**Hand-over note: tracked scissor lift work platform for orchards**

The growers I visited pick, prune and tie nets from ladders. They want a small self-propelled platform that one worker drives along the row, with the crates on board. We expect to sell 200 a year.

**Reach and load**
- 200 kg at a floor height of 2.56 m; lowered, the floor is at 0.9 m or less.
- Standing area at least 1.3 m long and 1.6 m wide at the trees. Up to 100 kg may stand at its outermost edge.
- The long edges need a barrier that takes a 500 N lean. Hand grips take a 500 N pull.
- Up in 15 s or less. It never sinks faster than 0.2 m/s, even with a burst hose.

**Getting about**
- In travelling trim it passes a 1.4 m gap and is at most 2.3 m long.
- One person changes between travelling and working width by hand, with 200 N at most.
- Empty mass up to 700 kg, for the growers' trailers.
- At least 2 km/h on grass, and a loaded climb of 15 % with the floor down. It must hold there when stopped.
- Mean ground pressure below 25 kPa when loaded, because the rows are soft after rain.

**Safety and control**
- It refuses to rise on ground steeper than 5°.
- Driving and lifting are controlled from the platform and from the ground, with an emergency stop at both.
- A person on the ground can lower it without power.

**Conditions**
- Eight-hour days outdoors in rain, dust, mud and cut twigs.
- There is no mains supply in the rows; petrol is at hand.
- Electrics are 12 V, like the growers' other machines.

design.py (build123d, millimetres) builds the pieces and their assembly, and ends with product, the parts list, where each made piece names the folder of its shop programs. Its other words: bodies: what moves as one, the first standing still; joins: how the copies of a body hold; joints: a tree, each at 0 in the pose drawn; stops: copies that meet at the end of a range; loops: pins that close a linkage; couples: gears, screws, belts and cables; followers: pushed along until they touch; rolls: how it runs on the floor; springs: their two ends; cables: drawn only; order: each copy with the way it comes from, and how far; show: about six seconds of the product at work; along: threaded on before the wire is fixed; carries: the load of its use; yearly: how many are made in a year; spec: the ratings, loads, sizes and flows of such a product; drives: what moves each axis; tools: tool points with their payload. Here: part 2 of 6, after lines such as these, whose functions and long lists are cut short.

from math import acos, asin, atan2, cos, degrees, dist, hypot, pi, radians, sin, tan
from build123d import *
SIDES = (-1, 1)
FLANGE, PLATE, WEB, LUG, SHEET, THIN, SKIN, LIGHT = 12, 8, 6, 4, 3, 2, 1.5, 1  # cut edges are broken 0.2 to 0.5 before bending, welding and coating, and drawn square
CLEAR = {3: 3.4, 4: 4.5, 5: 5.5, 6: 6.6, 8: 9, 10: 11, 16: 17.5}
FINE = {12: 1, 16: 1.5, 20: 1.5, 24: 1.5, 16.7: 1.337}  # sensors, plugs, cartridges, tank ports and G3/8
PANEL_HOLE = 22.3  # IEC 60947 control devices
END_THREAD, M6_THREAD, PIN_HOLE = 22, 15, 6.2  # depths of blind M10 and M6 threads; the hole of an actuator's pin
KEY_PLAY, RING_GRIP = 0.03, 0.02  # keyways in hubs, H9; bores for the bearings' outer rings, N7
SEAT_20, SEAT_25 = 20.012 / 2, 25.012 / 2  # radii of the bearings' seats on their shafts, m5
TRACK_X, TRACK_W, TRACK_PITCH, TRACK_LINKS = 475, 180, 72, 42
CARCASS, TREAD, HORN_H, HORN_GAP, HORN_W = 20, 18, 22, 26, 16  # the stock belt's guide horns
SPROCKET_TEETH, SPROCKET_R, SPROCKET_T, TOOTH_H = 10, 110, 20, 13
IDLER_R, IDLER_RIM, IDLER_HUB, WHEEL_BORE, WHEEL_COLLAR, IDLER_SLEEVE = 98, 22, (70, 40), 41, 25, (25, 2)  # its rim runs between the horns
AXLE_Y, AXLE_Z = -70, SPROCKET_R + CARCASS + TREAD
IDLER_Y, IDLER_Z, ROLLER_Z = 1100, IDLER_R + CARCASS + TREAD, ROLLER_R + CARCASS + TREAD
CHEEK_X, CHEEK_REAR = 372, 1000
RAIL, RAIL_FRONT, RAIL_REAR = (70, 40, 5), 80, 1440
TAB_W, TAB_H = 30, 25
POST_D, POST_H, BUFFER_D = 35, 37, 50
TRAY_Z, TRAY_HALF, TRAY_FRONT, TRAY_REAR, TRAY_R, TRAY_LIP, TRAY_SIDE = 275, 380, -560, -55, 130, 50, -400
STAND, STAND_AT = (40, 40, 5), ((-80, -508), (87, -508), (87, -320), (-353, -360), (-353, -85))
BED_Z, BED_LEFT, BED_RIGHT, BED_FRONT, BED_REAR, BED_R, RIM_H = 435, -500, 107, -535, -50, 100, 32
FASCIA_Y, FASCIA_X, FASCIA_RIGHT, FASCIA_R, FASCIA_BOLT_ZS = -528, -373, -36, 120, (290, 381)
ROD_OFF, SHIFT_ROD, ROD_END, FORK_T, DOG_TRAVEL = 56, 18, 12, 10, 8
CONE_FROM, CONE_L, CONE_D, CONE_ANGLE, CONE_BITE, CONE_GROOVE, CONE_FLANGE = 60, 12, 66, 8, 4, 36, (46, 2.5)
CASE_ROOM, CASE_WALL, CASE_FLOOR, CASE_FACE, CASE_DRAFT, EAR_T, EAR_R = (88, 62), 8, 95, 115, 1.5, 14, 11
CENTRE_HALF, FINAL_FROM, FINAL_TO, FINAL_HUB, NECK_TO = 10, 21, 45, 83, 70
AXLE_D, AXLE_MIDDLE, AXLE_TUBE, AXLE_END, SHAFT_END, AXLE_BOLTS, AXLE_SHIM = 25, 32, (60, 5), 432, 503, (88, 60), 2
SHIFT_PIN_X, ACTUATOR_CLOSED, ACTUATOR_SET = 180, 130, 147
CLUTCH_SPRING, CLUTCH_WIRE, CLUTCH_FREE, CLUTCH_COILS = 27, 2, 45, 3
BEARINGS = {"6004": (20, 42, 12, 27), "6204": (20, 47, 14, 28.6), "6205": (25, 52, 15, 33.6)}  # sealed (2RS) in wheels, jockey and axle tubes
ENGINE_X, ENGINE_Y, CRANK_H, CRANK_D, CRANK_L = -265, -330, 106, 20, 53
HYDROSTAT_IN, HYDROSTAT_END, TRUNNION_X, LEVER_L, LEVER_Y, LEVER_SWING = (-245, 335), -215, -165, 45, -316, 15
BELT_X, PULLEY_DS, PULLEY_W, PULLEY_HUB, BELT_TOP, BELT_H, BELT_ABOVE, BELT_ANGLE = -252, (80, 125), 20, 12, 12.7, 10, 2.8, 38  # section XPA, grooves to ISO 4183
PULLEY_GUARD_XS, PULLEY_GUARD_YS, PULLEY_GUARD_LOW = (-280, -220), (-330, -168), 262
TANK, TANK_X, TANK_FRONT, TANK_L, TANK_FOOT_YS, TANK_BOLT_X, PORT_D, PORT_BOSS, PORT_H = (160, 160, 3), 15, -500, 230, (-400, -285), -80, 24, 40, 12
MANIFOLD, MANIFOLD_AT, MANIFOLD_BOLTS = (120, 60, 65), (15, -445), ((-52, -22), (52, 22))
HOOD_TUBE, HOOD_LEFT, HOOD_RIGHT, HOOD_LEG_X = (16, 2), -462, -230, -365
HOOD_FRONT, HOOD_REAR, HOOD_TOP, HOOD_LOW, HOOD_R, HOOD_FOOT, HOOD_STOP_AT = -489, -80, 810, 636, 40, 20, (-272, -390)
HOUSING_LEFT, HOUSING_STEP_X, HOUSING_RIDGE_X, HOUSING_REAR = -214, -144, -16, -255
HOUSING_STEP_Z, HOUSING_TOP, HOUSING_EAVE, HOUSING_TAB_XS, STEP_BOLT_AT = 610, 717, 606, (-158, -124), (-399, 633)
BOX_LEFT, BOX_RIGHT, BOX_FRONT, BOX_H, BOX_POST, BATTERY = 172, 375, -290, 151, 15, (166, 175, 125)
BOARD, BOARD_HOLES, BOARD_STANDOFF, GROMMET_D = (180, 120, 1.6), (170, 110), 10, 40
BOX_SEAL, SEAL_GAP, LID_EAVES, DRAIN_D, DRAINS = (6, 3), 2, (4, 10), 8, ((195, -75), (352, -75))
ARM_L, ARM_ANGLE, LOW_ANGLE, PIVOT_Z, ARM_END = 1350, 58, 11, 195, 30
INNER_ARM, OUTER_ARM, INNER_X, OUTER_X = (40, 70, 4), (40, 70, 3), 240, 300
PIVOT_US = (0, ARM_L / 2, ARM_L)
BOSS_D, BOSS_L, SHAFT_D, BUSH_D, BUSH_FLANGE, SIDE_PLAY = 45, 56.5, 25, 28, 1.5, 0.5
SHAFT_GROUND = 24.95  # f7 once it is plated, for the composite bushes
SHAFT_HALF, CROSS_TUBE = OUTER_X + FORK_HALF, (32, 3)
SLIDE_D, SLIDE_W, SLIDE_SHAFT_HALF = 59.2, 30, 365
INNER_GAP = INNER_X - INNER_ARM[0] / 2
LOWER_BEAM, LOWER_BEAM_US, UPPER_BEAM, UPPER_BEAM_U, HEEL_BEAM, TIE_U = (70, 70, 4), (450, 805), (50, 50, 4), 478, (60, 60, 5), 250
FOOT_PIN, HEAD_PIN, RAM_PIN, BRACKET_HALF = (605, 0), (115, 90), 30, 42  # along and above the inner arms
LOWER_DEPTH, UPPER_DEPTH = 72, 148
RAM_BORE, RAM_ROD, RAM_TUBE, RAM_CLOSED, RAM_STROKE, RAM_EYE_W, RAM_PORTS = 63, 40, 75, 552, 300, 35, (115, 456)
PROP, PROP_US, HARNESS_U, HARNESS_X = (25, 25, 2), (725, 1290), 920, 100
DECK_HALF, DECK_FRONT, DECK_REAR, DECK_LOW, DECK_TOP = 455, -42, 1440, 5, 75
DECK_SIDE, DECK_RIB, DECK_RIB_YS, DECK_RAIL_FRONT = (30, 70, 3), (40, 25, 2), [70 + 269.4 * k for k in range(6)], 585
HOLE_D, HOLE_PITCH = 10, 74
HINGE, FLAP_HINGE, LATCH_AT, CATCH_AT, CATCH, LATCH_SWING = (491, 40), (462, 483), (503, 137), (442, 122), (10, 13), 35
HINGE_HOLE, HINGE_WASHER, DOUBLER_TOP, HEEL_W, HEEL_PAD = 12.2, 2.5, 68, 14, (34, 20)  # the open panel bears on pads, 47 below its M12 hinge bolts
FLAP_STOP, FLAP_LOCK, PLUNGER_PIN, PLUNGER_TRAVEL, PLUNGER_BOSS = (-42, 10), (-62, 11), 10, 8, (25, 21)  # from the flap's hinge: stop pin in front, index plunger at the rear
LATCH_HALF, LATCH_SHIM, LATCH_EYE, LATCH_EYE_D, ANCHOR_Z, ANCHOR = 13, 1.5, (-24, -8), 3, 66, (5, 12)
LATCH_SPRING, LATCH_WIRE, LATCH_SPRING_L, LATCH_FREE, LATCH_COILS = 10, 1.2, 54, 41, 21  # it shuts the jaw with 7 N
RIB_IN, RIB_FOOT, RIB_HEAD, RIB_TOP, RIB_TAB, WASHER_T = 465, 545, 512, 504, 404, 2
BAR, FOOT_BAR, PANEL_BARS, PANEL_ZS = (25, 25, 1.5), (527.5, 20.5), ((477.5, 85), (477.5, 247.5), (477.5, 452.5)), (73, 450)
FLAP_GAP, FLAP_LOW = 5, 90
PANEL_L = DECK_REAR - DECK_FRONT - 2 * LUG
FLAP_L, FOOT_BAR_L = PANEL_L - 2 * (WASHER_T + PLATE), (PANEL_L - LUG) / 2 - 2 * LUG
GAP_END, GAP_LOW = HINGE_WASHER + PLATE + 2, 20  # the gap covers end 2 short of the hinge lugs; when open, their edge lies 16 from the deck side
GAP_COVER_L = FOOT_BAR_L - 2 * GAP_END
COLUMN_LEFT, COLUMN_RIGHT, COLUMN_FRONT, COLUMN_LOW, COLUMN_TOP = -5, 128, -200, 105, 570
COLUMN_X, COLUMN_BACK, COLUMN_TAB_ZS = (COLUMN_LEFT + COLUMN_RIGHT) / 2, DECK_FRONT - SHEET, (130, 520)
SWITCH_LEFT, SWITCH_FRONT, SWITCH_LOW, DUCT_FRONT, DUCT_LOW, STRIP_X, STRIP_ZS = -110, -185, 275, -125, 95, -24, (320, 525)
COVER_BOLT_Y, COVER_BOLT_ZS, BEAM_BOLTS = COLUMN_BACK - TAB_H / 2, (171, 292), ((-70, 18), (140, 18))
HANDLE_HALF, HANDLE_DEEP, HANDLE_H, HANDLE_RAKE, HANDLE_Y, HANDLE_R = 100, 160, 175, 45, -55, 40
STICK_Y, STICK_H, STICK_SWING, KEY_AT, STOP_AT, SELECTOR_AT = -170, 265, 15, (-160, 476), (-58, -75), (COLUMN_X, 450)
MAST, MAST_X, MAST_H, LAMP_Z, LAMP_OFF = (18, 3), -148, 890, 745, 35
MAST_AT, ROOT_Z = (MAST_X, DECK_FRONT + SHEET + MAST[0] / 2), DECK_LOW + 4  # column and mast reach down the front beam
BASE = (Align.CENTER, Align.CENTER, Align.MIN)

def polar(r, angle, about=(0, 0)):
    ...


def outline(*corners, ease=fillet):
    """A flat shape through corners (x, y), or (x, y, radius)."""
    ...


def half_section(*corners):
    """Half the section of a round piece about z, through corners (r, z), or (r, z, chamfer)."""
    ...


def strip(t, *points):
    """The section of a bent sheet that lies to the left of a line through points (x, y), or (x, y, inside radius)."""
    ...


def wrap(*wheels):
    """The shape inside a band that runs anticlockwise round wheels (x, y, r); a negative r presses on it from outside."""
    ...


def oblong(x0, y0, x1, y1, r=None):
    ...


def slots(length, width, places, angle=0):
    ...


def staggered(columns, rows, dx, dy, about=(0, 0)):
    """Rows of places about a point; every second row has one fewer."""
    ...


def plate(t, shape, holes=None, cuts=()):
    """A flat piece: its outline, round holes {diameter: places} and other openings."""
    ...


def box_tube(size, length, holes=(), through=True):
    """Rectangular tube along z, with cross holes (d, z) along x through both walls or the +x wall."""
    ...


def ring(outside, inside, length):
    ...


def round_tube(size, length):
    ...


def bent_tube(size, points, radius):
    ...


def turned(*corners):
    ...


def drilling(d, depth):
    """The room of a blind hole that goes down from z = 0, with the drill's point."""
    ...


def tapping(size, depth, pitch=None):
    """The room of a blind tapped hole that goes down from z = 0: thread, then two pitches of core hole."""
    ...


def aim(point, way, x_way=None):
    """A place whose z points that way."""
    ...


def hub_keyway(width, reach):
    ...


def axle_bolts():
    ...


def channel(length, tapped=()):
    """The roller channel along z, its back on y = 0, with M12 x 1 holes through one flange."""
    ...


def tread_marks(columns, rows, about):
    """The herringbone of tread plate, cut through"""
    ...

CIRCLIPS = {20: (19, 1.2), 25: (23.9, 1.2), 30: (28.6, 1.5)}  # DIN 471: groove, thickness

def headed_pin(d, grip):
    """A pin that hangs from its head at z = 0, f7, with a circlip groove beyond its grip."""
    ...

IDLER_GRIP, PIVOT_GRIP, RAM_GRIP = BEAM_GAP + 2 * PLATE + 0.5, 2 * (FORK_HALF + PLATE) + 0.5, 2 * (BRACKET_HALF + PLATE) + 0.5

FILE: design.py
def make_axle_shim():
    """It fills the gap between axle flange and cheek, and is picked from 1 to 4 mm to suit the welded chassis."""
    return plate(AXLE_SHIM, oblong(-58, -44, 58, 44, 12), {CLEAR[10]: axle_bolts()}, [slots(2 * AXLE_TUBE[0] + 2, AXLE_TUBE[0] + 2, [(0, AXLE_TUBE[0] / 2)], 90)])


FORK_Z = CONE_FROM - 0.1 - FORK_T


def make_shift_fork():
    with BuildPart() as fork:
        with BuildSketch():
            add(wrap((0, 0, CONE_D / 2 - 1), (ROD_OFF, 0, 13)))
            add(oblong(-40, -40, -12, 40), mode=Mode.SUBTRACT)
            add(slots(2 * CONE_GROOVE + 1, CONE_GROOVE + 1, [(-CONE_GROOVE / 2, 0)]), mode=Mode.SUBTRACT)
            with Locations((ROD_OFF, 0)):
                Circle(CLEAR[10] / 2, mode=Mode.SUBTRACT)
        extrude(amount=FORK_T)
    return fork.part


SHIFT_EYE = 9
SHIFT_ROD_L = SHIFT_PIN_X + SHIFT_EYE - FORK_Z - FORK_T


def shift_rod_blank():
    neck = SHIFT_ROD_L - 24
    return turned((0, 0), (SHIFT_ROD / 2, 0), (SHIFT_ROD / 2, neck - 10), (ROD_END / 2, neck), (ROD_END / 2, SHIFT_ROD_L, 1), (0, SHIFT_ROD_L))  # the taper leads it through guide and seal


def make_shift_rod():
    with BuildPart() as rod:
        add(shift_rod_blank())
        with Locations(aim((0, 0, 0), (0, 0, -1))):
            add(tapping(10, END_THREAD), mode=Mode.SUBTRACT)
        with Locations(aim((0, 0, SHIFT_ROD_L - SHIFT_EYE), (1, 0, 0))):
            Cylinder(PIN_HOLE / 2, 2 * SHIFT_ROD, mode=Mode.SUBTRACT)
    return rod.part


def make_clutch_spring():
    return round_tube((CLUTCH_SPRING, CLUTCH_WIRE), CASE_FLOOR - NECK_TO)


# ---------------------------------------------------------------- belt drive and hydraulics

PULLEY_KEY, PULLEY_HUB_R, GROOVE_DEEP, SET_SCREW_Z = (5, 5, 3, 2.3), 20, 14, (PULLEY_W + PULLEY_HUB) / 2


def groove_floor(d):
    return BELT_TOP - 2 * GROOVE_DEEP * tan(radians((BELT_ANGLE if d > 118 else 34) / 2))


def pulley_rim(d):
    r, half, floor = d / 2 + BELT_ABOVE, PULLEY_W / 2, groove_floor(d) / 2
    return (r, -half, 0.5), (r, -BELT_TOP / 2), (r - GROOVE_DEEP, -floor), (r - GROOVE_DEEP, floor), (r, BELT_TOP / 2), (r, half, 0.5)


def pulley_blank(d):
    half = PULLEY_W / 2
    return turned((CRANK_D / 2, -half, 0.5), *pulley_rim(d), (PULLEY_HUB_R, half), (PULLEY_HUB_R, half + PULLEY_HUB, 1), (CRANK_D / 2, half + PULLEY_HUB))


def pulley(d):
    with BuildPart() as wheel:
        add(pulley_blank(d))
        extrude(hub_keyway(PULLEY_KEY[0], CRANK_D / 2 + PULLEY_KEY[3]), amount=2 * PULLEY_W, both=True, mode=Mode.SUBTRACT)
        with Locations(aim((0, 0, SET_SCREW_Z), (1, 0, 0))):
            Cylinder(3, 25, align=BASE, mode=Mode.SUBTRACT)  # set screw on the key
    return wheel.part


def make_engine_pulley():
    return pulley(PULLEY_DS[0])


def make_drive_pulley():
    return pulley(PULLEY_DS[1])


JOCKEY_SPACER_L, JOCKEY_HALF = 8, BEARINGS["6204"][2] / 2
JOCKEY_X = BELT_X + JOCKEY_HALF + JOCKEY_SPACER_L


def make_jockey_pulley():
    half, seat = PULLEY_W / 2, (BEARINGS["6204"][1] - RING_GRIP) / 2
    return turned((WHEEL_BORE / 2, -half), *pulley_rim(PULLEY_DS[0]), (seat, half, 0.5), (seat, -JOCKEY_HALF), (WHEEL_BORE / 2, -JOCKEY_HALF))


JOCKEY_HEAD, JOCKEY_TIP, JOCKEY_FLATS = -PULLEY_W / 2 - 7, JOCKEY_HALF + JOCKEY_SPACER_L - 1, (19, 6)


def jockey_axle_blank():
    return turned((5, JOCKEY_HEAD), (WHEEL_COLLAR / 2, JOCKEY_HEAD, 0.5), (WHEEL_COLLAR / 2, -JOCKEY_HALF), (SEAT_20, -JOCKEY_HALF), (SEAT_20, JOCKEY_TIP, 0.8), (5, JOCKEY_TIP))  # M10 right through


def make_jockey_axle():
    with BuildPart() as axle:
        add(jockey_axle_blank())
        with Locations(*[(0, s * (JOCKEY_FLATS[0] + WHEEL_COLLAR) / 2, JOCKEY_HEAD) for s in SIDES]):
            Box(WHEEL_COLLAR, WHEEL_COLLAR, JOCKEY_FLATS[1], align=BASE, mode=Mode.SUBTRACT)  # spanner flats
    return axle.part


def make_jockey_spacer():
    return round_tube(IDLER_SLEEVE, JOCKEY_SPACER_L)


PORT_HOLE = 25


def tank_ports():
    """Suction, filler and return: the point on the wall and the way out."""
    return ((-TANK[0] / 2, -38, 175), (-1, 0, 0)), ((-45, TANK[1] / 2, 65), (0, 1, 0)), ((-40, TANK[1] / 2, 190), (0, 1, 0))


def make_tank_shell():
    with BuildPart() as shell:
        add(box_tube(TANK, TANK_L))
        with Locations(*[aim(*port) for port in tank_ports()]):
            Cylinder(PORT_HOLE / 2, 10, mode=Mode.SUBTRACT)
    return shell.part


def make_tank_end():
    return plate(SHEET, oblong(1 - TANK[0] / 2, 1 - TANK[1] / 2, TANK[0] / 2 - 1, TANK[1] / 2 - 1, 3.5))


def make_tank_foot():
    return plate(PLATE, oblong(-13, -14, TANK_X + TANK[0] / 2 - 10 - TANK_BOLT_X, 14, 4), {CLEAR[8]: [(0, 0)]})


def make_tank_port():
    return turned((PORT_D / 2, 0), (PORT_BOSS / 2, 0), (PORT_BOSS / 2, PORT_H, 1), (PORT_D / 2, PORT_H))  # M24 x 1.5


VALVE_XS, FITTING_D, FITTING_DEEP, GALLERY_D = (-32, 0, 32), 16.7, 12, 8
PRESSURE_Z, RETURN_Z = 14, 47
SPOT_DEEP, PORT_SPOT, CAVITY_SPOT, O_RING_SEAT = 1, 25, 29, (22, 2.5)  # spot faces, for G3/8 to ISO 1179-1; the seat of a cartridge's O-ring
CAVITY_Z = MANIFOLD[2] - SPOT_DEEP
CAVITY_THREAD, CHAMBER, NOSE = 12, (18.5, 22), (15, 32)  # two-way cartridge cavity M20 x 1.5: diameter and depth of side chamber and sealing bore


def manifold_holes():
    """Each hole as (point on its spot face, way out, thread, depth of thread, depth of the 8 mm passage). The pump's gallery runs under relief, unloading
    and flow valve; the first two spill into the return gallery, the third passes oil freely to the lift port and meters it on its way back.
    The cylinder's rod side drains into the return."""
    end, side = (size / 2 - SPOT_DEEP for size in MANIFOLD[:2])
    valves = [((x, 0, CAVITY_Z), (0, 0, 1), 20, CAVITY_THREAD, CAVITY_Z - PRESSURE_Z) for x in VALVE_XS]
    return [((-end, 0, PRESSURE_Z), (-1, 0, 0), FITTING_D, FITTING_DEEP, end + VALVE_XS[2]), ((-end, 0, RETURN_Z), (-1, 0, 0), FITTING_D, FITTING_DEEP, end + VALVE_XS[1]),
            ((VALVE_XS[2], side, RETURN_Z), (0, 1, 0), FITTING_D, FITTING_DEEP, side), ((VALVE_XS[0] / 2, side, RETURN_Z), (0, 1, 0), FITTING_D, FITTING_DEEP, side), *valves]


def make_manifold():
    with BuildPart() as block:
        Box(*MANIFOLD, align=BASE)
        for point, way, size, thread, deep in manifold_holes():
            with Locations(aim(point, way)):
                Cylinder((PORT_SPOT if size == FITTING_D else CAVITY_SPOT) / 2, SPOT_DEEP, align=BASE, mode=Mode.SUBTRACT)
                add(tapping(size, thread, FINE[size]), mode=Mode.SUBTRACT)  # M20 x 1.5 cavities, G3/8 ports
                add(drilling(GALLERY_D, deep), mode=Mode.SUBTRACT)
        with Locations(*[(x, 0, CAVITY_Z) for x in VALVE_XS]):
            add(drilling(*CHAMBER), mode=Mode.SUBTRACT)
            Hole(O_RING_SEAT[0] / 2, O_RING_SEAT[1])
            Hole(NOSE[0] / 2, NOSE[1])
        with Locations(*[aim((x, y, 0), (0, 0, -1)) for x, y in MANIFOLD_BOLTS]):
            add(tapping(6, M6_THREAD), mode=Mode.SUBTRACT)
    return block.part


# ---------------------------------------------------------------- covers

def make_fascia():
    low, high = TRAY_Z + 1, BED_Z - PLATE - 1
    with BuildPart() as fascia:
        extrude(Plane.XY.offset(low) * strip(THIN, (FASCIA_X - THIN, TRAY_REAR - 5), (FASCIA_X - THIN, FASCIA_Y - THIN, FASCIA_R), (FASCIA_RIGHT, FASCIA_Y - THIN)), amount=high - low)
        extrude(Plane.XY.offset(BED_Z - PLATE - RIM_H - 2) * oblong(BED_LEFT, TRAY_FRONT, -235, 0), amount=50, mode=Mode.SUBTRACT)  # passes under the rim
        with BuildSketch(Plane.XZ.offset(-FASCIA_Y)):
            add(slots(48, 6, staggered(2, 5, 64, 16.5, (-161, 334))))
            with Locations(*[(STAND_AT[0][0], z) for z in FASCIA_BOLT_ZS]):
                Circle(CLEAR[5] / 2)
        extrude(amount=5, both=True, mode=Mode.SUBTRACT)
        with BuildSketch(Plane.YZ.offset(FASCIA_X)):
            with Locations(*staggered(5, 5, 36, 14, (-225, 343))):
                RegularPolygon(10, 4)
            with Locations(*[(y, FASCIA_BOLT_ZS[0]) for _, y in STAND_AT[3:]]):
                Circle(CLEAR[5] / 2)
        extrude(amount=5, both=True, mode=Mode.SUBTRACT)
    return fascia.part


HOUSING_RIGHT, HOUSING_BOLT_Z, HOUSING_DEEP = BED_RIGHT + THIN, BED_Z + TAB_H / 2, HOUSING_REAR - FASCIA_Y


def housing_gable(low):
    return (HOUSING_RIGHT, HOUSING_EAVE, 4), (HOUSING_RIDGE_X, HOUSING_TOP, 4), (HOUSING_STEP_X, HOUSING_TOP, 4), (HOUSING_STEP_X, HOUSING_STEP_Z), (HOUSING_LEFT, HOUSING_STEP_Z, 4), (HOUSING_LEFT, low)


def make_housing_front():
    low, leg = BED_Z - PLATE + 1, HOUSING_RIGHT - 32
    shape = outline((leg, low, 40), (leg, TRAY_Z + 1), (HOUSING_RIGHT, TRAY_Z + 1), *housing_gable(low))
    louvres = [oblong(-198, 462 + 14.5 * k, -151, 470 + 14.5 * k, 1) for k in range(8)]
    return plate(THIN, shape, {CLEAR[8]: [(x, HOUSING_BOLT_Z) for x in HOUSING_TAB_XS], CLEAR[5]: [(STAND_AT[1][0], FASCIA_BOLT_ZS[0])]}, [slots(50, 8, staggered(3, 7, 65, 16, (-12, 517))), *louvres])


def make_housing_back():
    return plate(THIN, outline((HOUSING_RIGHT, BED_Z + 1), *housing_gable(BED_Z + 1)))


def make_housing_roof():
    with BuildPart() as roof:
        extrude(strip(THIN, (HOUSING_RIGHT, TRAY_Z + 1), (HOUSING_RIGHT, HOUSING_EAVE), (HOUSING_RIDGE_X, HOUSING_TOP), (HOUSING_STEP_X, HOUSING_TOP), (HOUSING_STEP_X, HOUSING_STEP_Z - THIN)), amount=HOUSING_DEEP)
        with BuildSketch(Plane.YZ.offset(HOUSING_RIGHT)):
            add(oblong(0, -1, BED_Z - 50, 40))  # clears the transaxle
            with Locations((FASCIA_BOLT_ZS[1], HOUSING_REAR - STAND_AT[2][1])):
                Circle(CLEAR[5] / 2)
        extrude(amount=5, both=True, mode=Mode.SUBTRACT)
        with Locations(aim((HOUSING_STEP_X, STEP_BOLT_AT[1], HOUSING_REAR - STEP_BOLT_AT[0]), (1, 0, 0))):
            Cylinder(CLEAR[5] / 2, 10, mode=Mode.SUBTRACT)
    return roof.part


def make_pump_cover():
    with BuildPart() as cover:
        extrude(strip(THIN, (HOUSING_STEP_X, HOUSING_STEP_Z), (HOUSING_LEFT, HOUSING_STEP_Z), (HOUSING_LEFT, BED_Z + 1)), amount=HOUSING_DEEP)
        extrude(Plane.YZ.offset(HOUSING_LEFT) * slots(2 * CRANK_H + 56, 56, [(BED_Z, HOUSING_REAR - ENGINE_Y)]), amount=5, both=True, mode=Mode.SUBTRACT)  # drops over the coupling
    return cover.part


HOOD_BASE, HOOD_TUBE_R = BED_Z + LUG, HOOD_TUBE[0] / 2
HOOD_LEG_L, HOOD_BAR_L = HOOD_LOW - HOOD_TUBE_R - HOOD_BASE, HOOD_RIGHT - HOOD_LEFT - HOOD_TUBE[0]


def hood_path(side):
    x = HOOD_RIGHT if side > 0 else HOOD_LEFT
    start = [(x, HOOD_FRONT, HOOD_BASE)] if side > 0 else [(HOOD_RIGHT - HOOD_TUBE_R, HOOD_FRONT, HOOD_LOW), (x, HOOD_FRONT, HOOD_LOW)]
    return *start, (x, HOOD_FRONT, HOOD_TOP), (x, HOOD_REAR, HOOD_TOP), (x, HOOD_REAR, HOOD_BASE)


def make_left_hood_hoop():
    return bent_tube(HOOD_TUBE, hood_path(-1), HOOD_R)


def make_right_hood_hoop():
    return bent_tube(HOOD_TUBE, hood_path(1), HOOD_R)


def make_hood_leg():
    return round_tube(HOOD_TUBE, HOOD_LEG_L)


def make_hood_bar():
    return round_tube(HOOD_TUBE, HOOD_BAR_L)


def make_hood_foot():
    return plate(LUG, oblong(-12, -12, HOOD_FOOT + 10, 12, 5), {CLEAR[8]: [(HOOD_FOOT, 0)]})


def make_belt_guard():
    return plate(THIN, oblong(HOOD_RIGHT - 44, HOOD_BASE + 4, HOOD_RIGHT - HOOD_TUBE_R, HOOD_LOW - HOOD_TUBE_R))


def make_side_guard():
    """It closes the hood's right side, above and behind the housing."""
    front, rear, step = HOOD_FRONT - 2, HOOD_REAR + 2, HOUSING_STEP_Z - LUG
    return plate(SKIN, outline((rear, HOOD_BASE + 1), (rear, HOOD_TOP + 2, HOOD_R + 2), (front, HOOD_TOP + 2, HOOD_R + 2), (front, step), (HOUSING_REAR - 10, step, 5), (HOUSING_REAR - 10, HOOD_BASE + 1)))


PULLEY_GUARD_H = BED_Z - PLATE - 1 - PULLEY_GUARD_LOW


def pulley_guard_bolts():
    return [(sum(PULLEY_GUARD_XS) / 2 + s * (TAB_H / 2 + 1), BED_Z - PLATE - TAB_W / 2) for s in SIDES]


def make_pulley_guard():
    """It hangs behind and beside the drive pulley, under the bed."""
    (left, right), (front, rear) = PULLEY_GUARD_XS, PULLEY_GUARD_YS
    with BuildPart() as guard:
        extrude(Plane.XY.offset(PULLEY_GUARD_LOW) * strip(THIN, (right, front), (right, rear), (left, rear)), amount=PULLEY_GUARD_H)
        extrude(Plane.YZ.offset(right) * slots(2 * (HYDROSTAT_IN[0] - front) + 28, 28, [(front, HYDROSTAT_IN[1])]), amount=5, both=True, mode=Mode.SUBTRACT)
        with Locations(*[aim((x, rear, z), (0, 1, 0)) for x, z in pulley_guard_bolts()]):
            Cylinder(CLEAR[8] / 2, 10, mode=Mode.SUBTRACT)
    return guard.part


def make_guard_cheek():
    return plate(THIN, oblong(PULLEY_GUARD_YS[0], PULLEY_GUARD_LOW, PULLEY_GUARD_YS[1] - THIN, PULLEY_GUARD_LOW + PULLEY_GUARD_H))


FUEL_CAP_AT = (-95, -5)  # on the engine


def make_hood():
    r = HOOD_R + HOOD_TUBE_R
    front, rear, top = HOOD_FRONT - HOOD_TUBE_R, HOOD_REAR + HOOD_TUBE_R, HOOD_TOP + HOOD_TUBE_R
    with BuildPart() as hood:
        extrude(Plane.YZ.offset(HOOD_LEFT) * strip(THIN, (front, HOOD_LOW), (front, top, r), (rear, top, r), (rear, BED_Z + 30)), amount=HOOD_RIGHT - HOOD_LEFT)
        fillet(hood.edges().filter_by(Axis.Y).sort_by_distance((HOOD_LEFT, front, HOOD_LOW))[0], HOOD_R)
        with BuildSketch(Plane.XY.offset(top)):
            with Locations(HOOD_STOP_AT):
                Circle(PANEL_HOLE / 2)
            with Locations((ENGINE_X + FUEL_CAP_AT[0], ENGINE_Y + FUEL_CAP_AT[1])):
                Circle(45)  # reaches the fuel cap
        extrude(amount=5, mode=Mode.SUBTRACT)
        with BuildSketch(Plane.XZ.offset(-rear)):
            with Locations(*staggered(5, 7, 40, 22, ((HOOD_LEFT + HOOD_RIGHT) / 2, 650))):
                Circle(7)
        extrude(amount=5, both=True, mode=Mode.SUBTRACT)
    return hood.part


BOX_X, BOX_Y, BOX_W, BOX_D = (BOX_LEFT + BOX_RIGHT) / 2, (BOX_FRONT + TRAY_REAR) / 2, BOX_RIGHT - BOX_LEFT, TRAY_REAR - BOX_FRONT
BOX_POST_X, BATTERY_Y, BOARD_Z, GROMMET_PLACES = (BATTERY[0] + BOX_POST + 1) / 2, BOX_FRONT + THIN + (BATTERY[1] + 1) / 2, 76, ((76, 118), (76, 62))


def board_holes():
    return [(s * BOARD_HOLES[0] / 2, t * BOARD_HOLES[1] / 2) for s in (-1, 0, 1) for t in SIDES]


def box_wall(s):
    """Two walls of the battery box: front and right for s = 1, back and left for s = -1."""
    with BuildPart() as wall:
        extrude(strip(THIN, (s * (THIN - BOX_W / 2), -s * BOX_D / 2), (s * BOX_W / 2, -s * BOX_D / 2), (s * BOX_W / 2, s * BOX_D / 2)), amount=BOX_H - SEAL_GAP)
        if s < 0:
            with Locations(*[aim((x, BOX_D / 2, BOARD_Z + z), (0, 1, 0)) for x, z in board_holes()]):
                Cylinder(CLEAR[3] / 2, 10, mode=Mode.SUBTRACT)
            with Locations(*[aim((-BOX_W / 2, y, z), (1, 0, 0)) for y, z in GROMMET_PLACES]):
                Cylinder(GROMMET_D / 2, 10, mode=Mode.SUBTRACT)
    return wall.part


def make_box_front():
    return box_wall(1)


def make_box_back():
    return box_wall(-1)


def make_box_post():
    with BuildPart() as post:
        Box(BOX_POST, BOX_POST, BOX_H, align=BASE)
        with Locations((0, 0, BOX_H)):
            add(tapping(6, M6_THREAD), mode=Mode.SUBTRACT)
    return post.part


def lid_sheet(marks):
    side, rear = LID_EAVES
    return plate(THIN, oblong(-BOX_W / 2 - side, -BOX_D / 2 - side, BOX_W / 2 + side, BOX_D / 2 + rear, 4), {CLEAR[6]: [(s * BOX_POST_X, 0) for s in SIDES]}, marks)


def make_box_lid():
    return lid_sheet([])


def make_lid_tread():
    return lid_sheet(tread_marks(6, 5, (0, -30)))  # the lid under it keeps the rain out


# The middle of each socket on the board
SOCKETS = {"battery": (-62, 45), "engine": (-28, 45), "base stop": (-4, 45), "brake": (14, 45), "bypass valve": (28, 45), "unloading valve": (42, 45), "tilt switch": (60, 45),
           "speed actuator": (-54, -45), "left clutch": (-19, -45), "right clutch": (16, -45), "holding valve": (42, -45), "raised switch": (57, -45), "lowered switch": (72, -45), "deck": (-76, -12)}


def make_controller_board():
    return plate(BOARD[2], oblong(-BOARD[0] / 2, -BOARD[1] / 2, BOARD[0] / 2, BOARD[1] / 2), {3.2: board_holes()})


# ---------------------------------------------------------------- scissor

def arm(size):
    return box_tube(size, ARM_L + 2 * ARM_END, [(BOSS_D, ARM_END + u) for u in PIVOT_US])


def make_inner_arm():
    return arm(INNER_ARM)


def make_outer_arm():
    return arm(OUTER_ARM)


def make_boss():
    r, half = BOSS_D / 2 - 0.1, BOSS_L / 2
    return turned((BUSH_D / 2, -half, 1), (r, -half, 1), (r, half, 1), (BUSH_D / 2, half, 1))


INNER_TUBE_L, OUTER_TUBE_L, ROLLER_SPACER_L, TIE_L = 2 * INNER_X - BOSS_L, 2 * OUTER_X - BOSS_L, OUTER_X - INNER_X - SIDE_PLAY, 2 * OUTER_X - OUTER_ARM[0]
HEEL_L = 2 * INNER_X + INNER_ARM[0]


def make_inner_cross_tube():
    return round_tube(CROSS_TUBE, INNER_TUBE_L)


def make_outer_cross_tube():
    return round_tube(CROSS_TUBE, OUTER_TUBE_L)


def make_roller_spacer():
    return round_tube(CROSS_TUBE, ROLLER_SPACER_L)


def make_lower_beam():
    return box_tube(LOWER_BEAM, 2 * INNER_GAP)


def make_upper_beam():
    return box_tube(UPPER_BEAM, 2 * INNER_GAP)


def make_heel_beam():
    return box_tube(HEEL_BEAM, HEEL_L)


def make_arm_tie():
    return box_tube(UPPER_BEAM, TIE_L)


def lower_bracket_line():
    start, end, half = LOWER_BEAM_US[0] + LOWER_BEAM[0] / 2, LOWER_BEAM_US[1] - LOWER_BEAM[0] / 2, LOWER_BEAM[1] / 2
    return (start, -half + 6), (FOOT_PIN[0] - 45, -LOWER_DEPTH), (end - 8, -LOWER_DEPTH), (end - 8, -half)


def make_lower_bracket():
    a, b, c, d = lower_bracket_line()
    top, end = LOWER_BEAM[1] / 2 - 6, d[0] + 8
    return plate(PLATE, outline(a, (*b, SHEET), (*c, SHEET), (d[0], d[1] + 6), (end, d[1] + 6), (end, top), (a[0], top)), {RAM_PIN + 0.2: [FOOT_PIN], CROSS_TUBE[0] + 0.4: [(ARM_L / 2, 0)]})


LOWER_WEB_HALF, UPPER_WEB_HALF = 66, BRACKET_HALF + PLATE + 3


def make_lower_web():
    a, b, c, d = lower_bracket_line()
    with BuildPart() as web:
        extrude(strip(SHEET, d, c, b, ((a[0] + b[0]) / 2, (a[1] + b[1]) / 2)), amount=LOWER_WEB_HALF, both=True)
    return web.part


def upper_bracket_line():
    return (HEAD_PIN[0] - 50, UPPER_DEPTH), (UPPER_BEAM_U - UPPER_BEAM[0] / 2, UPPER_BEAM[1] / 2 - 4)


def make_upper_bracket():
    a, b = upper_bracket_line()
    heel, low = HEEL_BEAM[0] / 2, INNER_ARM[1] / 2
    return plate(PLATE, outline((heel, low + 6), (b[0] - 260, -20, 60), (b[0], -20), b, a, (heel, low + HEEL_BEAM[1] - 6)), {RAM_PIN + 0.2: [HEAD_PIN]})


def make_upper_web():
    return plate(SHEET, oblong(0, -UPPER_WEB_HALF, dist(*upper_bracket_line()) - 8, UPPER_WEB_HALF, 3))


RAM_SPACER_L = BRACKET_HALF - RAM_EYE_W / 2 - SIDE_PLAY


def make_ram_spacer():
    return turned((RAM_PIN / 2 + 0.1, 0), (22, 0), (22, RAM_SPACER_L, 1), (RAM_PIN / 2 + 0.1, RAM_SPACER_L, 0.5))


def make_pivot_shaft():
    with BuildPart() as shaft:
        revolve(half_section((0, 0), (SHAFT_GROUND / 2, 0, 1), (SHAFT_GROUND / 2, 2 * SHAFT_HALF, 1), (0, 2 * SHAFT_HALF)), Axis.Z)
        with Locations(aim((0, 0, 0), (0, 0, -1)), (0, 0, 2 * SHAFT_HALF)):
            add(tapping(10, END_THREAD), mode=Mode.SUBTRACT)
    return shaft.part


SLIDE_CLIP_X = SHAFT_HALF + SLIDE_W + SIDE_PLAY


def make_roller_shaft():
    r, (groove, t) = SHAFT_GROUND / 2, CIRCLIPS[SHAFT_D]
    end = lambda s: [(r, s * SLIDE_CLIP_X), (groove / 2, s * SLIDE_CLIP_X), (groove / 2, s * (SLIDE_CLIP_X + t + 0.1)), (r, s * (SLIDE_CLIP_X + t + 0.1)), (r, s * SLIDE_SHAFT_HALF, 1), (0, s * SLIDE_SHAFT_HALF)]
    return turned(*end(-1)[::-1], *end(1))


def make_slide_roller():
    return turned((BUSH_D / 2, 0, 0.5), (SLIDE_D / 2, 0, 1.5), (SLIDE_D / 2, SLIDE_W, 1.5), (BUSH_D / 2, SLIDE_W, 0.5))


def make_pivot_pin():
    return headed_pin(SHAFT_D, PIVOT_GRIP)


def make_ram_pin():
    return headed_pin(RAM_PIN, RAM_GRIP)


def make_end_washer():
    return plate(LUG, Circle(17.5), {CLEAR[10]: [(0, 0)]})


# For work under the deck, both chock pins are first set behind the raised rollers, from beside the machine. The prop can then be unbolted and laid in a base rail.
PROP_L = PROP_US[1] - PROP_US[0] + 40
PROP_HOLES, PROP_SLEEVE = (20, PROP_L - 20), (15, 2)


def make_service_prop():
    return box_tube(PROP, PROP_L, [(PROP_SLEEVE[0], z) for z in PROP_HOLES])


def make_prop_sleeve():
    return round_tube(PROP_SLEEVE, PROP[0])


EYE_REACH = 46


def make_harness_eye():
    """Holds the harness beside the rear stage pivot, so that it only twists as the stages fold."""
    with BuildSketch() as saddle:
        with Locations((-EYE_REACH, 0)):
            Circle(CROSS_TUBE[0] / 2)
    return plate(PLATE, outline((8 - EYE_REACH, -18), (-20, -28), (28, -28, 26), (28, 28, 26), (-20, 28), (8 - EYE_REACH, 18)), {GROMMET_D: [(0, 0)]}, [saddle.sketch])


def make_harness_bracket():
    reach = INNER_GAP - HARNESS_X
    return plate(PLATE, outline((-28, -28, 26), (reach, -28), (reach, 28), (-28, 28, 26)), {GROMMET_D: [(0, 0)]})


# ---------------------------------------------------------------- deck

DECK_SIDE_L, DECK_RIB_L, DECK_RAIL_L = DECK_REAR - DECK_FRONT - 2 * SHEET, 2 * (DECK_HALF - DECK_SIDE[0]), DECK_REAR - SHEET - DECK_RAIL_FRONT
RIB_LOW = DECK_TOP - DECK_RIB[1]
PAD_H, REAR_TAB_AT = RIB_LOW - RAIL[0] / 2, (150, RIB_LOW - TAB_H / 2)


def make_deck_side():
    return box_tube(DECK_SIDE, DECK_SIDE_L)


def make_deck_rib():
    return box_tube(DECK_RIB, DECK_RIB_L)


def make_deck_rail():
    return channel(DECK_RAIL_L)


def make_rail_pad():
    return plate(PAD_H, oblong(-14, -14, 14, 14))


def make_front_beam():
    ear = lambda s: [(s * DECK_HALF, DECK_LOW), (s * DECK_HALF, 95), (s * RIB_IN, 105), (s * RIB_IN, CATCH_AT[1] + 13), (s * (CATCH_AT[0] - 13), CATCH_AT[1] + 13, 8), (s * (CATCH_AT[0] - 37), DECK_TOP + THIN)]
    notches = [oblong(s * INNER_X - 24, 0, s * INNER_X + 24, 18, 2) for s in SIDES]
    return plate(SHEET, outline(*ear(1), *ear(-1)[::-1]), {CATCH[0] + 0.2: [(s * CATCH_AT[0], CATCH_AT[1]) for s in SIDES], CLEAR[8]: BEAM_BOLTS}, notches)


def make_rear_beam():
    end = lambda s: [(s * (CHEEK_X - 75), DECK_LOW), (s * (CHEEK_X - 45), -RAIL[0] / 2), (s * CHEEK_X, -RAIL[0] / 2), (s * (CHEEK_X + 30), DECK_LOW), (s * DECK_HALF, DECK_LOW), (s * DECK_HALF, DECK_TOP + THIN)]
    return plate(SHEET, outline(*end(1), *end(-1)[::-1]), {CLEAR[8]: [(s * REAR_TAB_AT[0], REAR_TAB_AT[1]) for s in SIDES]})


def make_deck_lug():
    front, rear = DECK_FRONT + SHEET, DECK_RIB_YS[0] - DECK_RIB[0] / 2
    return plate(PLATE, outline((front, DECK_LOW), (-20, -28, 20), (20, -28, 20), (rear, RIB_LOW - 10), (rear, DECK_TOP - 2), (front, DECK_TOP - 2)), {SHAFT_D + 0.25: [(0, 0)]})


GUSSET_XS = MAST_X + MAST[0] / 2, COLUMN_LEFT, COLUMN_RIGHT - LUG

def make_deck_gusset():
    front, rear = DECK_FRONT + SHEET, DECK_RIB_YS[0] - DECK_RIB[0] / 2
    return plate(LUG, outline((front, ROOT_Z), (rear, RIB_LOW + 2), (rear, DECK_TOP), (front, DECK_TOP)))  # behind the column's flanks and beside the mast


def perforated(t, wide, long, columns, rows, dx, dy, cuts=()):
    return plate(t, oblong(-wide / 2, -long / 2, wide / 2, long / 2), {HOLE_D: staggered(columns, rows, dx, dy)}, cuts)


def make_deck_floor():
    return perforated(THIN, 2 * DECK_HALF, DECK_SIDE_L, 11, 21, HOLE_PITCH, (DECK_RIB_YS[1] - DECK_RIB_YS[0]) / 4, [slots(2 * MAST[0] + 0.4, MAST[0] + 0.4, [(MAST_X, -DECK_SIDE_L / 2)], 90)])


def hinge_lug(hole):
    reach = HINGE[0] - DECK_HALF
    return plate(PLATE, outline((-reach, -20), (20, -20, 19), (20, 20, 19), (-reach, 30)), {hole: [(0, 0)]})


def make_hinge_lug():
    return hinge_lug(HINGE_HOLE)


def make_tapped_lug():
    return hinge_lug(12)  # at the ends the bolt is screwed into the lug, and its nut locks it there


def make_heel_pad():
    return plate(HEEL_PAD[1], Rectangle(DECK_SIDE[0], HEEL_PAD[0]))


LOOP_PATH, LOOP_D, LOOP_R = ((-55, 0, 40), (-55, 0, -42), (55, 0, -42), (55, 0, 40)), 8, 24


def make_harness_loop():
    return bent_tube((LOOP_D, 0), LOOP_PATH, LOOP_R)


RING_PATH, RING_ROD, RING_R = ((-27, 0, 0), (-27, 0, -43), (27, 0, -43), (27, 0, 0)), 6, 18


def make_harness_ring():
    return bent_tube((RING_ROD, 0), RING_PATH, RING_R)


PEG = (14, 130)


def make_rope_peg():
    return ring(PEG[0], 0, PEG[1])


def make_catch_pin():
    return ring(CATCH[0], 0, CATCH[1])


def latch_stops():
    """The pins that the latch meets: over its tail at rest, and over its back when it is lifted."""
    off = LATCH_HALF + CATCH[0] / 2
    return (LATCH_AT[0] + 15, LATCH_AT[1] + off), polar(off, 90 - LATCH_SWING, polar(28, 180 - LATCH_SWING, LATCH_AT))


def at_flap(offset):
    return FLAP_HINGE[0] + offset[0], FLAP_HINGE[1] + offset[1]


HEEL, ANCHOR_AT = HINGE[0] - DECK_HALF, (LATCH_AT[0] + LATCH_EYE[0], ANCHOR_Z)


def rib_shape(*head):
    """A rib of a side panel; only the tip of its heel bears when the panel is open."""
    low = HINGE[1] - HEEL
    with BuildSketch() as shape:
        add(outline((HINGE[0], low + 1), (RIB_FOOT - HEEL_W - 2, low + 1), (RIB_FOOT - HEEL_W, low), (RIB_FOOT, low), (RIB_HEAD, RIB_TOP, 10), *head, (RIB_IN, HINGE[1])))
        with Locations(HINGE):
            Circle(HEEL - 1)
    return shape.sketch


def make_end_rib():
    shape = rib_shape((RIB_TAB, RIB_TOP, 5), (RIB_TAB, RIB_TOP - 29, 5), (RIB_TAB + 30, RIB_TOP - 49), (RIB_IN, RIB_TOP - 49))
    return plate(LUG, shape, {HINGE_HOLE: [HINGE], 10.2: [FLAP_HINGE, at_flap(FLAP_STOP), *latch_stops()], 8.2: [LATCH_AT], ANCHOR[0]: [ANCHOR_AT]})


def make_rear_rib():
    x, z = at_flap(FLAP_LOCK)
    shape = rib_shape((FLAP_HINGE[0], RIB_TOP), (x + 15, z + 15), (x - 15, z + 15, 14), (x - 15, z - 15, 14), (RIB_TAB + 30, RIB_TOP - 49), (RIB_IN, RIB_TOP - 49))
    return plate(LUG, shape, {HINGE_HOLE: [HINGE], 10.2: [FLAP_HINGE], 16.5: [(x, z)]})  # its longer tab carries the plunger


def make_plunger_boss():
    d, long = PLUNGER_BOSS
    return turned((8, 0), (d / 2, 0), (d / 2, long, 1), (8, long))  # M16 x 1.5


def make_middle_rib():
    shape = rib_shape((FLAP_HINGE[0] - 20, RIB_TOP, 10), (FLAP_HINGE[0] - 20, FLAP_HINGE[1] - 15, 8), (RIB_IN, FLAP_HINGE[1] - 15))
    half = BAR[0] / 2
    return plate(LUG, shape, {HINGE_HOLE: [HINGE], 10.2: [FLAP_HINGE]}, [oblong(x - half - 2, z - half, x + half, z + half + 0.4, 2) for x, z in PANEL_BARS])


def make_rib_doubler():
    return plate(LUG, rib_shape((RIB_IN, RIB_TOP)), {HINGE_HOLE: [HINGE]}, [oblong(0, DOUBLER_TOP, RIB_FOOT, RIB_TOP + 1)])


EDGE_W, EDGE_L = 25, 430


def make_rib_edge():
    return plate(SHEET, oblong(0, 0, EDGE_W, EDGE_L))


def make_panel_bar():
    return box_tube(BAR, PANEL_L)


def make_foot_bar():
    return box_tube(BAR, FOOT_BAR_L)


def make_panel_sheet():
    return perforated(SKIN, PANEL_ZS[1] - PANEL_ZS[0], PANEL_L, 4, 21, HOLE_PITCH + 10, HOLE_PITCH - 8)


def make_gap_cover():
    """It carries the open panel on over the hinge line, and stands on the foot bar."""
    face, top = RIB_IN - SKIN, PANEL_BARS[0][1] - BAR[0] / 2
    with BuildPart() as cover:
        extrude(strip(THIN, (RIB_IN + 20, top), (face, top), (face, GAP_LOW), (FOOT_BAR[0] - BAR[0] / 2, GAP_LOW)), amount=GAP_COVER_L)
        for k in range(-4, 5):
            along = GAP_COVER_L / 2 + k * HOLE_PITCH
            with Locations(aim((face, (GAP_LOW + top) / 2, along), (1, 0, 0)), aim((HINGE[0], GAP_LOW, along), (0, 1, 0))):
                Cylinder(HOLE_D / 2, 10, mode=Mode.SUBTRACT)  # grip, and drains for the upright panel
    return cover.part


FLAP_H = PANEL_ZS[1] - FLAP_LOW
FLAP_RIB_L = FLAP_H - 2 * BAR[0]


def make_flap_sheet():
    return perforated(LIGHT, FLAP_H, FLAP_L, 4, 21, HOLE_PITCH + 10, HOLE_PITCH - 8)


def make_flap_bar():
    return box_tube(BAR, FLAP_L)


def make_flap_rib():
    return box_tube(BAR, FLAP_RIB_L)


def flap_lug(quadrant, holes=(), cuts=()):
    """An end lug of a flap, about its hinge: a tail along the flap's rib, and a quadrant that takes a lean of 500 N."""
    with BuildSketch() as shape:
        add(outline((-28, -110), (-7, -110), (0, -56), (0, 16), *quadrant))
        Circle(16)
    return plate(PLATE, shape.sketch, {10.2: [(0, 0), *holes]}, cuts)


def make_flap_lug():
    reach, play = hypot(*FLAP_STOP), 0.4
    with BuildSketch() as slot:  # its end meets the stop pin when the flap stands up
        SlotArc(CenterArc((0, 0), reach, degrees(atan2(*FLAP_STOP[::-1]) - play / reach), 90), CATCH[0] + 2 * play)
    return flap_lug(((-58, 25, 12), (-61, -32, 25), (-28, -66)), cuts=[slot.sketch])


def make_flap_lock_lug():
    x, z = FLAP_LOCK
    return flap_lug(((-73, 26, 12), (-77, -38, 30), (-28, -80)), [(x, z), (-z, x)])  # the plunger holds the flap folded, and upright


def make_middle_lug():
    seat = PANEL_ZS[1] - FLAP_HINGE[1]
    with BuildSketch() as shape:
        add(outline((-28, seat), (-7, seat), (0, -14), (0, 14), (-28, 14, 12)))
        Circle(14)
    return plate(LUG, shape.sketch, {10.2: [(0, 0)]})


def make_latch():
    x, z = CATCH_AT[0] - LATCH_AT[0], CATCH_AT[1] - LATCH_AT[1]
    shape = outline((26, -LATCH_HALF, 10), (26, LATCH_HALF, 8), (x - 10, LATCH_HALF, 8), (x - 22, -2), (x - 72, -2, 3), (x - 72, -10, 3), (x - 42, -10), (x - 14, z - 8, 2), (x + 16, z - 8, 2), (x + 22, -LATCH_HALF))
    with BuildSketch() as jaw:  # an arc about the pivot, so that the panel's pull doesn't lift the latch; the ramp before it rides over the pin
        SlotArc(CenterArc((0, 0), hypot(x, z), degrees(atan2(z, x)), 15), CATCH[0] + 1.2)
    return plate(LUG, shape, {10.2: [(0, 0)], LATCH_EYE_D: [LATCH_EYE]}, [jaw.sketch])


def make_latch_spring():
    return round_tube((LATCH_SPRING, LATCH_WIRE), LATCH_SPRING_L)


def column_bolts():
    return [(COLUMN_X + s * ((COLUMN_RIGHT - COLUMN_LEFT - TAB_H) / 2 - THIN), z) for s in SIDES for z in COLUMN_TAB_ZS]


def make_column_back():
    low, high = DECK_TOP + THIN + 1, COLUMN_TOP - 1
    shape = outline((COLUMN_LEFT, low), (COLUMN_RIGHT, low), (COLUMN_RIGHT, high), (SWITCH_LEFT, high), (SWITCH_LEFT, DUCT_LOW), (COLUMN_LEFT, DUCT_LOW))
    return plate(SHEET, shape, {CLEAR[8]: column_bolts(), PANEL_HOLE: [SELECTOR_AT]})


def column_flank(front):
    return outline((front, COLUMN_LOW), (front + 30, COLUMN_LOW), (COLUMN_BACK - 25, ROOT_Z), (DECK_FRONT, ROOT_Z), (DECK_FRONT, DECK_TOP + THIN), (COLUMN_BACK, DECK_TOP + THIN), (COLUMN_BACK, COLUMN_TOP), (front, COLUMN_TOP))


def make_column_front():
    with BuildPart() as front:
        extrude(strip(THIN, (COLUMN_LEFT, COLUMN_FRONT), (COLUMN_RIGHT, COLUMN_FRONT), (COLUMN_RIGHT, DECK_FRONT)), amount=COLUMN_TOP)
        extrude(Plane.YZ * column_flank(COLUMN_FRONT - 1), amount=2 * COLUMN_RIGHT, both=True, mode=Mode.INTERSECT)
        with Locations(aim((COLUMN_RIGHT, *KEY_AT), (1, 0, 0))):
            Cylinder(PANEL_HOLE / 2, 10, mode=Mode.SUBTRACT)
    return front.part


def make_column_side():
    return plate(THIN, column_flank(COLUMN_FRONT + THIN), cuts=[oblong(-160, 330, -80, 480, 10)])  # wire way to the switch box


def switch_wall(front, low, high, cover_bolt_z, strip_zs=()):
    with BuildPart() as wall:
        extrude(strip(THIN, (SWITCH_LEFT, COLUMN_BACK), (SWITCH_LEFT, front), (COLUMN_LEFT, front)), amount=high - low)
        with Locations(aim((SWITCH_LEFT, COVER_BOLT_Y, cover_bolt_z - low), (1, 0, 0))):
            Cylinder(CLEAR[8] / 2, 10, mode=Mode.SUBTRACT)
        for z in strip_zs:
            with Locations(aim((STRIP_X, front, z - low), (0, 1, 0))):
                Cylinder(CLEAR[4] / 2, 10, mode=Mode.SUBTRACT)
    return wall.part


def make_switch_box():
    return switch_wall(SWITCH_FRONT, SWITCH_LOW, COLUMN_TOP, COVER_BOLT_ZS[1], STRIP_ZS)


def make_cable_duct():
    return switch_wall(DUCT_FRONT, DUCT_LOW, SWITCH_LOW - THIN, COVER_BOLT_ZS[0])


DUCT_HOLE, GLAND_AT, GLAND_Z = (-57, -85), (40, -110), 170


def make_switch_floor():
    shape = outline((SWITCH_LEFT, SWITCH_FRONT, 4), (COLUMN_LEFT, SWITCH_FRONT), (COLUMN_LEFT, COLUMN_BACK), (SWITCH_LEFT, COLUMN_BACK))
    return plate(THIN, shape, {GROMMET_D: [DUCT_HOLE]})


def make_gland_plate():
    return plate(THIN, oblong(COLUMN_LEFT + THIN, -160, COLUMN_RIGHT - THIN, -70), {16: [GLAND_AT]})


STICK_BOLTS, LAMP_LEAD_AT = 44, (-95, -110)


def make_column_top():
    shape = outline((SWITCH_LEFT - 3, SWITCH_FRONT - 8, 5), (COLUMN_LEFT, SWITCH_FRONT - 8), (COLUMN_LEFT, COLUMN_FRONT), (COLUMN_RIGHT, COLUMN_FRONT, 4), (COLUMN_RIGHT, DECK_FRONT), (SWITCH_LEFT - 3, DECK_FRONT))
    return plate(WEB, shape, {28: [(COLUMN_X, STICK_Y)], PANEL_HOLE: [STOP_AT], 12: [LAMP_LEAD_AT], CLEAR[4]: [(COLUMN_X + s * STICK_BOLTS / 2, STICK_Y) for s in SIDES]})


HANDLE_POST_YS = (-55, -12)  # from the middle of the handles


def make_handle_plate():
    return plate(LUG, oblong(-52, -HANDLE_DEEP / 2 - 10, 52, HANDLE_DEEP / 2 + 10, 8), {CLEAR[10]: [(0, y) for y in HANDLE_POST_YS]})


def handhold_path(side):
    x, half = side * HANDLE_HALF, HANDLE_DEEP / 2
    return (0, -half, 0), (x, -half, 0), (x, -half - HANDLE_RAKE, HANDLE_H), (x, half - HANDLE_RAKE, HANDLE_H), (x, half, 0), (0, half, 0)


def make_left_handhold():
    return bent_tube(HOOD_TUBE, handhold_path(-1), HANDLE_R)


def make_right_handhold():
    return bent_tube(HOOD_TUBE, handhold_path(1), HANDLE_R)


def make_mast():
    return round_tube(MAST, MAST_H)


def make_lamp_bracket():
    return plate(SHEET, wrap((0, 0, 15), (-LAMP_OFF, 0, 25)), {MAST[0] + 0.3: [(0, 0)], 12: [(-LAMP_OFF, 0)]})


# ---------------------------------------------------------------- standard parts

HEXAGONS = {5: (8, 3.5, 4.7), 6: (10, 4, 5.2), 8: (13, 5.3, 6.8), 10: (16, 6.4, 8.4), 12: (18, 7.5, 10.8), 16: (24, 10, 14.8)}  # across flats, height of head and of nut


def hexagon(flats):
    with BuildSketch() as shape:
        RegularPolygon(flats / 2, 6, major_radius=False)
    return shape.sketch


def hex_bolt(d, length):
    with BuildPart() as bolt:
        extrude(hexagon(HEXAGONS[d][0]), amount=HEXAGONS[d][1])
        revolve(half_section((0, 0), (d / 2, 0), (d / 2, -length, 0.6), (0, -length)), Axis.Z)
    return bolt.part


def round_screw(d, length, head, high, socket):
    with BuildPart() as screw:
        revolve(half_section((0, high), (head / 2, high, high / 8), (head / 2, 0), (d / 2, 0), (d / 2, -length, 0.1 * d), (0, -length)), Axis.Z)
        extrude(Plane.XY.offset(high) * hexagon(socket), amount=-0.55 * high, mode=Mode.SUBTRACT)
    return screw.part


def cap_screw(d, length):
    return round_screw(d, length, {3: 5.5, 4: 7, 6: 10, 8: 13, 10: 16}[d], d, {3: 2.5, 4: 3, 6: 5, 8: 6, 10: 8}[d])


SHOULDER_SCREWS = {8: (30, 6, 11, 13, 5.5, 4), 10: (10, 8, 13, 16, 7, 5)}  # ISO 7379: shoulder's length, thread and its length, head and its height, socket


def shoulder_screw(d):
    """The end of its shoulder seats on z = 0."""
    length, size, thread, head, high, socket = SHOULDER_SCREWS[d]
    with BuildPart() as screw:
        revolve(half_section((0, length + high), (head / 2, length + high, 0.5), (head / 2, length), (d / 2, length), (d / 2, 0), (size / 2, 0), (size / 2, -thread, 0.6), (0, -thread)), Axis.Z)
        extrude(Plane.XY.offset(length + high) * hexagon(socket), amount=-0.6 * high, mode=Mode.SUBTRACT)
    return screw.part


def nut(d, collar=0):
    flats, _, high = HEXAGONS[d]
    with BuildPart() as piece:
        extrude(hexagon(flats), amount=high)
        if collar:
            Cylinder(0.45 * flats, high + collar, align=BASE)
        Cylinder(d / 2, high + collar, align=BASE, mode=Mode.SUBTRACT)
    return piece.part


def inner_ring(name):
    bore, _, wide, shoulder = BEARINGS[name]
    return turned((bore / 2, 0, 0.6), (shoulder / 2, 0), (shoulder / 2, wide), (bore / 2, wide, 0.6))


def outer_ring(name):
    _, outside, wide, shoulder = BEARINGS[name]
    return turned((shoulder / 2 + 0.3, 0), (outside / 2, 0, 0.6), (outside / 2, wide, 0.6), (shoulder / 2 + 0.3, wide))


def circlip(d):
    groove, t = CIRCLIPS[d]
    lug, back, gap = {20: (4, 2.6, 3.6), 25: (4.4, 3, 4.2), 30: (5, 3.5, 4.2)}[d]
    inner, across, hanging = groove / 2, gap / 2 + 2, (Align.CENTER, Align.MAX)
    with BuildPart() as clip:
        with BuildSketch() as flat:
            with Locations((0, 0.2 * back)):
                Circle(inner + 0.8 * back)
            with Locations((-across, -0.6 * inner), (across, -0.6 * inner)):
                Rectangle(4, inner + lug, align=hanging)
            Circle(inner + lug, mode=Mode.INTERSECT)
            Circle(inner, mode=Mode.SUBTRACT)
            Rectangle(gap, inner + 2 * lug, align=hanging, mode=Mode.SUBTRACT)
            fillet(flat.vertices(), 0.15 * back)
            with Locations(*[(s * across, -((inner + lug - 2) ** 2 - across ** 2) ** 0.5) for s in SIDES]):
                Circle(1, mode=Mode.SUBTRACT)
        extrude(amount=t)
    return clip.part


def key(width, high, length):
    return plate(high, slots(length, width, [(0, 0)]))


def lip_seal(d, outside):
    return turned((d / 2, 0), (outside / 2, 0), (outside / 2, 7, 0.4), (outside / 2 - 1.5, 7), (outside / 2 - 1.5, 2), (d / 2 + 1.5, 2), (d / 2 + 1.5, 6), (d / 2, 6))


def make_flanged_bush():
    return turned((SHAFT_D / 2, -20, 0.4), (BUSH_D / 2, -20, 0.4), (BUSH_D / 2, 0), (17.5, 0), (17.5, BUSH_FLANGE), (SHAFT_D / 2, BUSH_FLANGE, 0.8))


def make_roller_bush():
    return turned((SHAFT_D / 2, 0, 0.4), (BUSH_D / 2, 0, 0.4), (BUSH_D / 2, 25, 0.4), (SHAFT_D / 2, 25, 0.4))


def stud_part(d, length, flats, high, *above):
    """A screw-in unit: thread below z = 0, a hexagon, and round steps (d, length) above it."""
    with BuildPart() as unit:
        extrude(hexagon(flats), amount=high)
        revolve(half_section((0, 0), (d / 2, 0), (d / 2, -length, 0.5), (0, -length)), Axis.Z)
        for across, long in above:
            with Locations((0, 0, high)):
                Cylinder(across / 2, long, align=BASE)
            high += long
    return unit.part


# ---------------------------------------------------------------- bought units

def track_wheels(grow):
    return (AXLE_Y, AXLE_Z, SPROCKET_R + grow), (IDLER_Y, IDLER_Z, IDLER_R + grow)


def track_stations(offset):
    """A place on the belt's inner face at each pitch: x along it, z outward."""
    cord = SPROCKET_TEETH * TRACK_PITCH / (2 * pi) - SPROCKET_R
    line = wrap(*track_wheels(cord)).wire()
    start = line.param_at_point((*polar(SPROCKET_R + cord, 180, (AXLE_Y, AXLE_Z)), 0))
    places = []
    for k in range(TRACK_LINKS):
        along = (start + (k + offset) / TRACK_LINKS) % 1
        point, way = line @ along, line % along
        out = Vector(way.Y, -way.X, 0)
        out = out if out.dot(point - Vector((AXLE_Y + IDLER_Y) / 2, AXLE_Z, 0)) > 0 else -out
        places.append(aim(point - out * cord, out, Vector(-out.Y, out.X, 0)))
    return places


def make_rubber_track():
    half, zig = TRACK_W / 2, 11
    ridge = [(zig * (-1) ** k, half * (k - 2) / 2) for k in range(5)]
    with BuildPart() as link:
        extrude(Plane.XY.offset(CARCASS - 6) * outline(*[(x - 13, y) for x, y in ridge], *[(x + 13, y) for x, y in ridge[::-1]]), amount=TREAD + 6)
        for s in SIDES:
            extrude(Plane.XZ.offset(s * (HORN_GAP + HORN_W) / 2) * outline((-17, 4), (-8, -HORN_H), (8, -HORN_H), (17, 4)), amount=HORN_W / 2, both=True)
    with BuildPart() as track:
        extrude(wrap(*track_wheels(CARCASS)) - wrap(*track_wheels(0)), amount=half, both=True)
        with Locations(*track_stations(0)):
            Box(34, SPROCKET_T + 4, 2 * CARCASS + 6, mode=Mode.SUBTRACT)  # for the sprocket's teeth
        with Locations(*track_stations(0.5)):
            add(link.part)
        extrude(wrap(*track_wheels(CARCASS + TREAD)), amount=TRACK_W, both=True, mode=Mode.INTERSECT)
    return track.part


BUFFER_H = 37


def make_rest_buffer():
    return turned((0, BUFFER_H), (BUFFER_D / 2, BUFFER_H), (BUFFER_D / 2, 0), (5, 0), (5, -18), (0, -18))


def along_x(x, y, z):
    return aim((x, y, z), (1, 0, 0), (0, 1, 0))


ENGINE_KEY_L, ENGINE_KEY_X, CYLINDER_LEAN, OIL_CAP_AT = 48, 28, 25, aim((-12, -98, 62), (0, -0.87, 0.5))
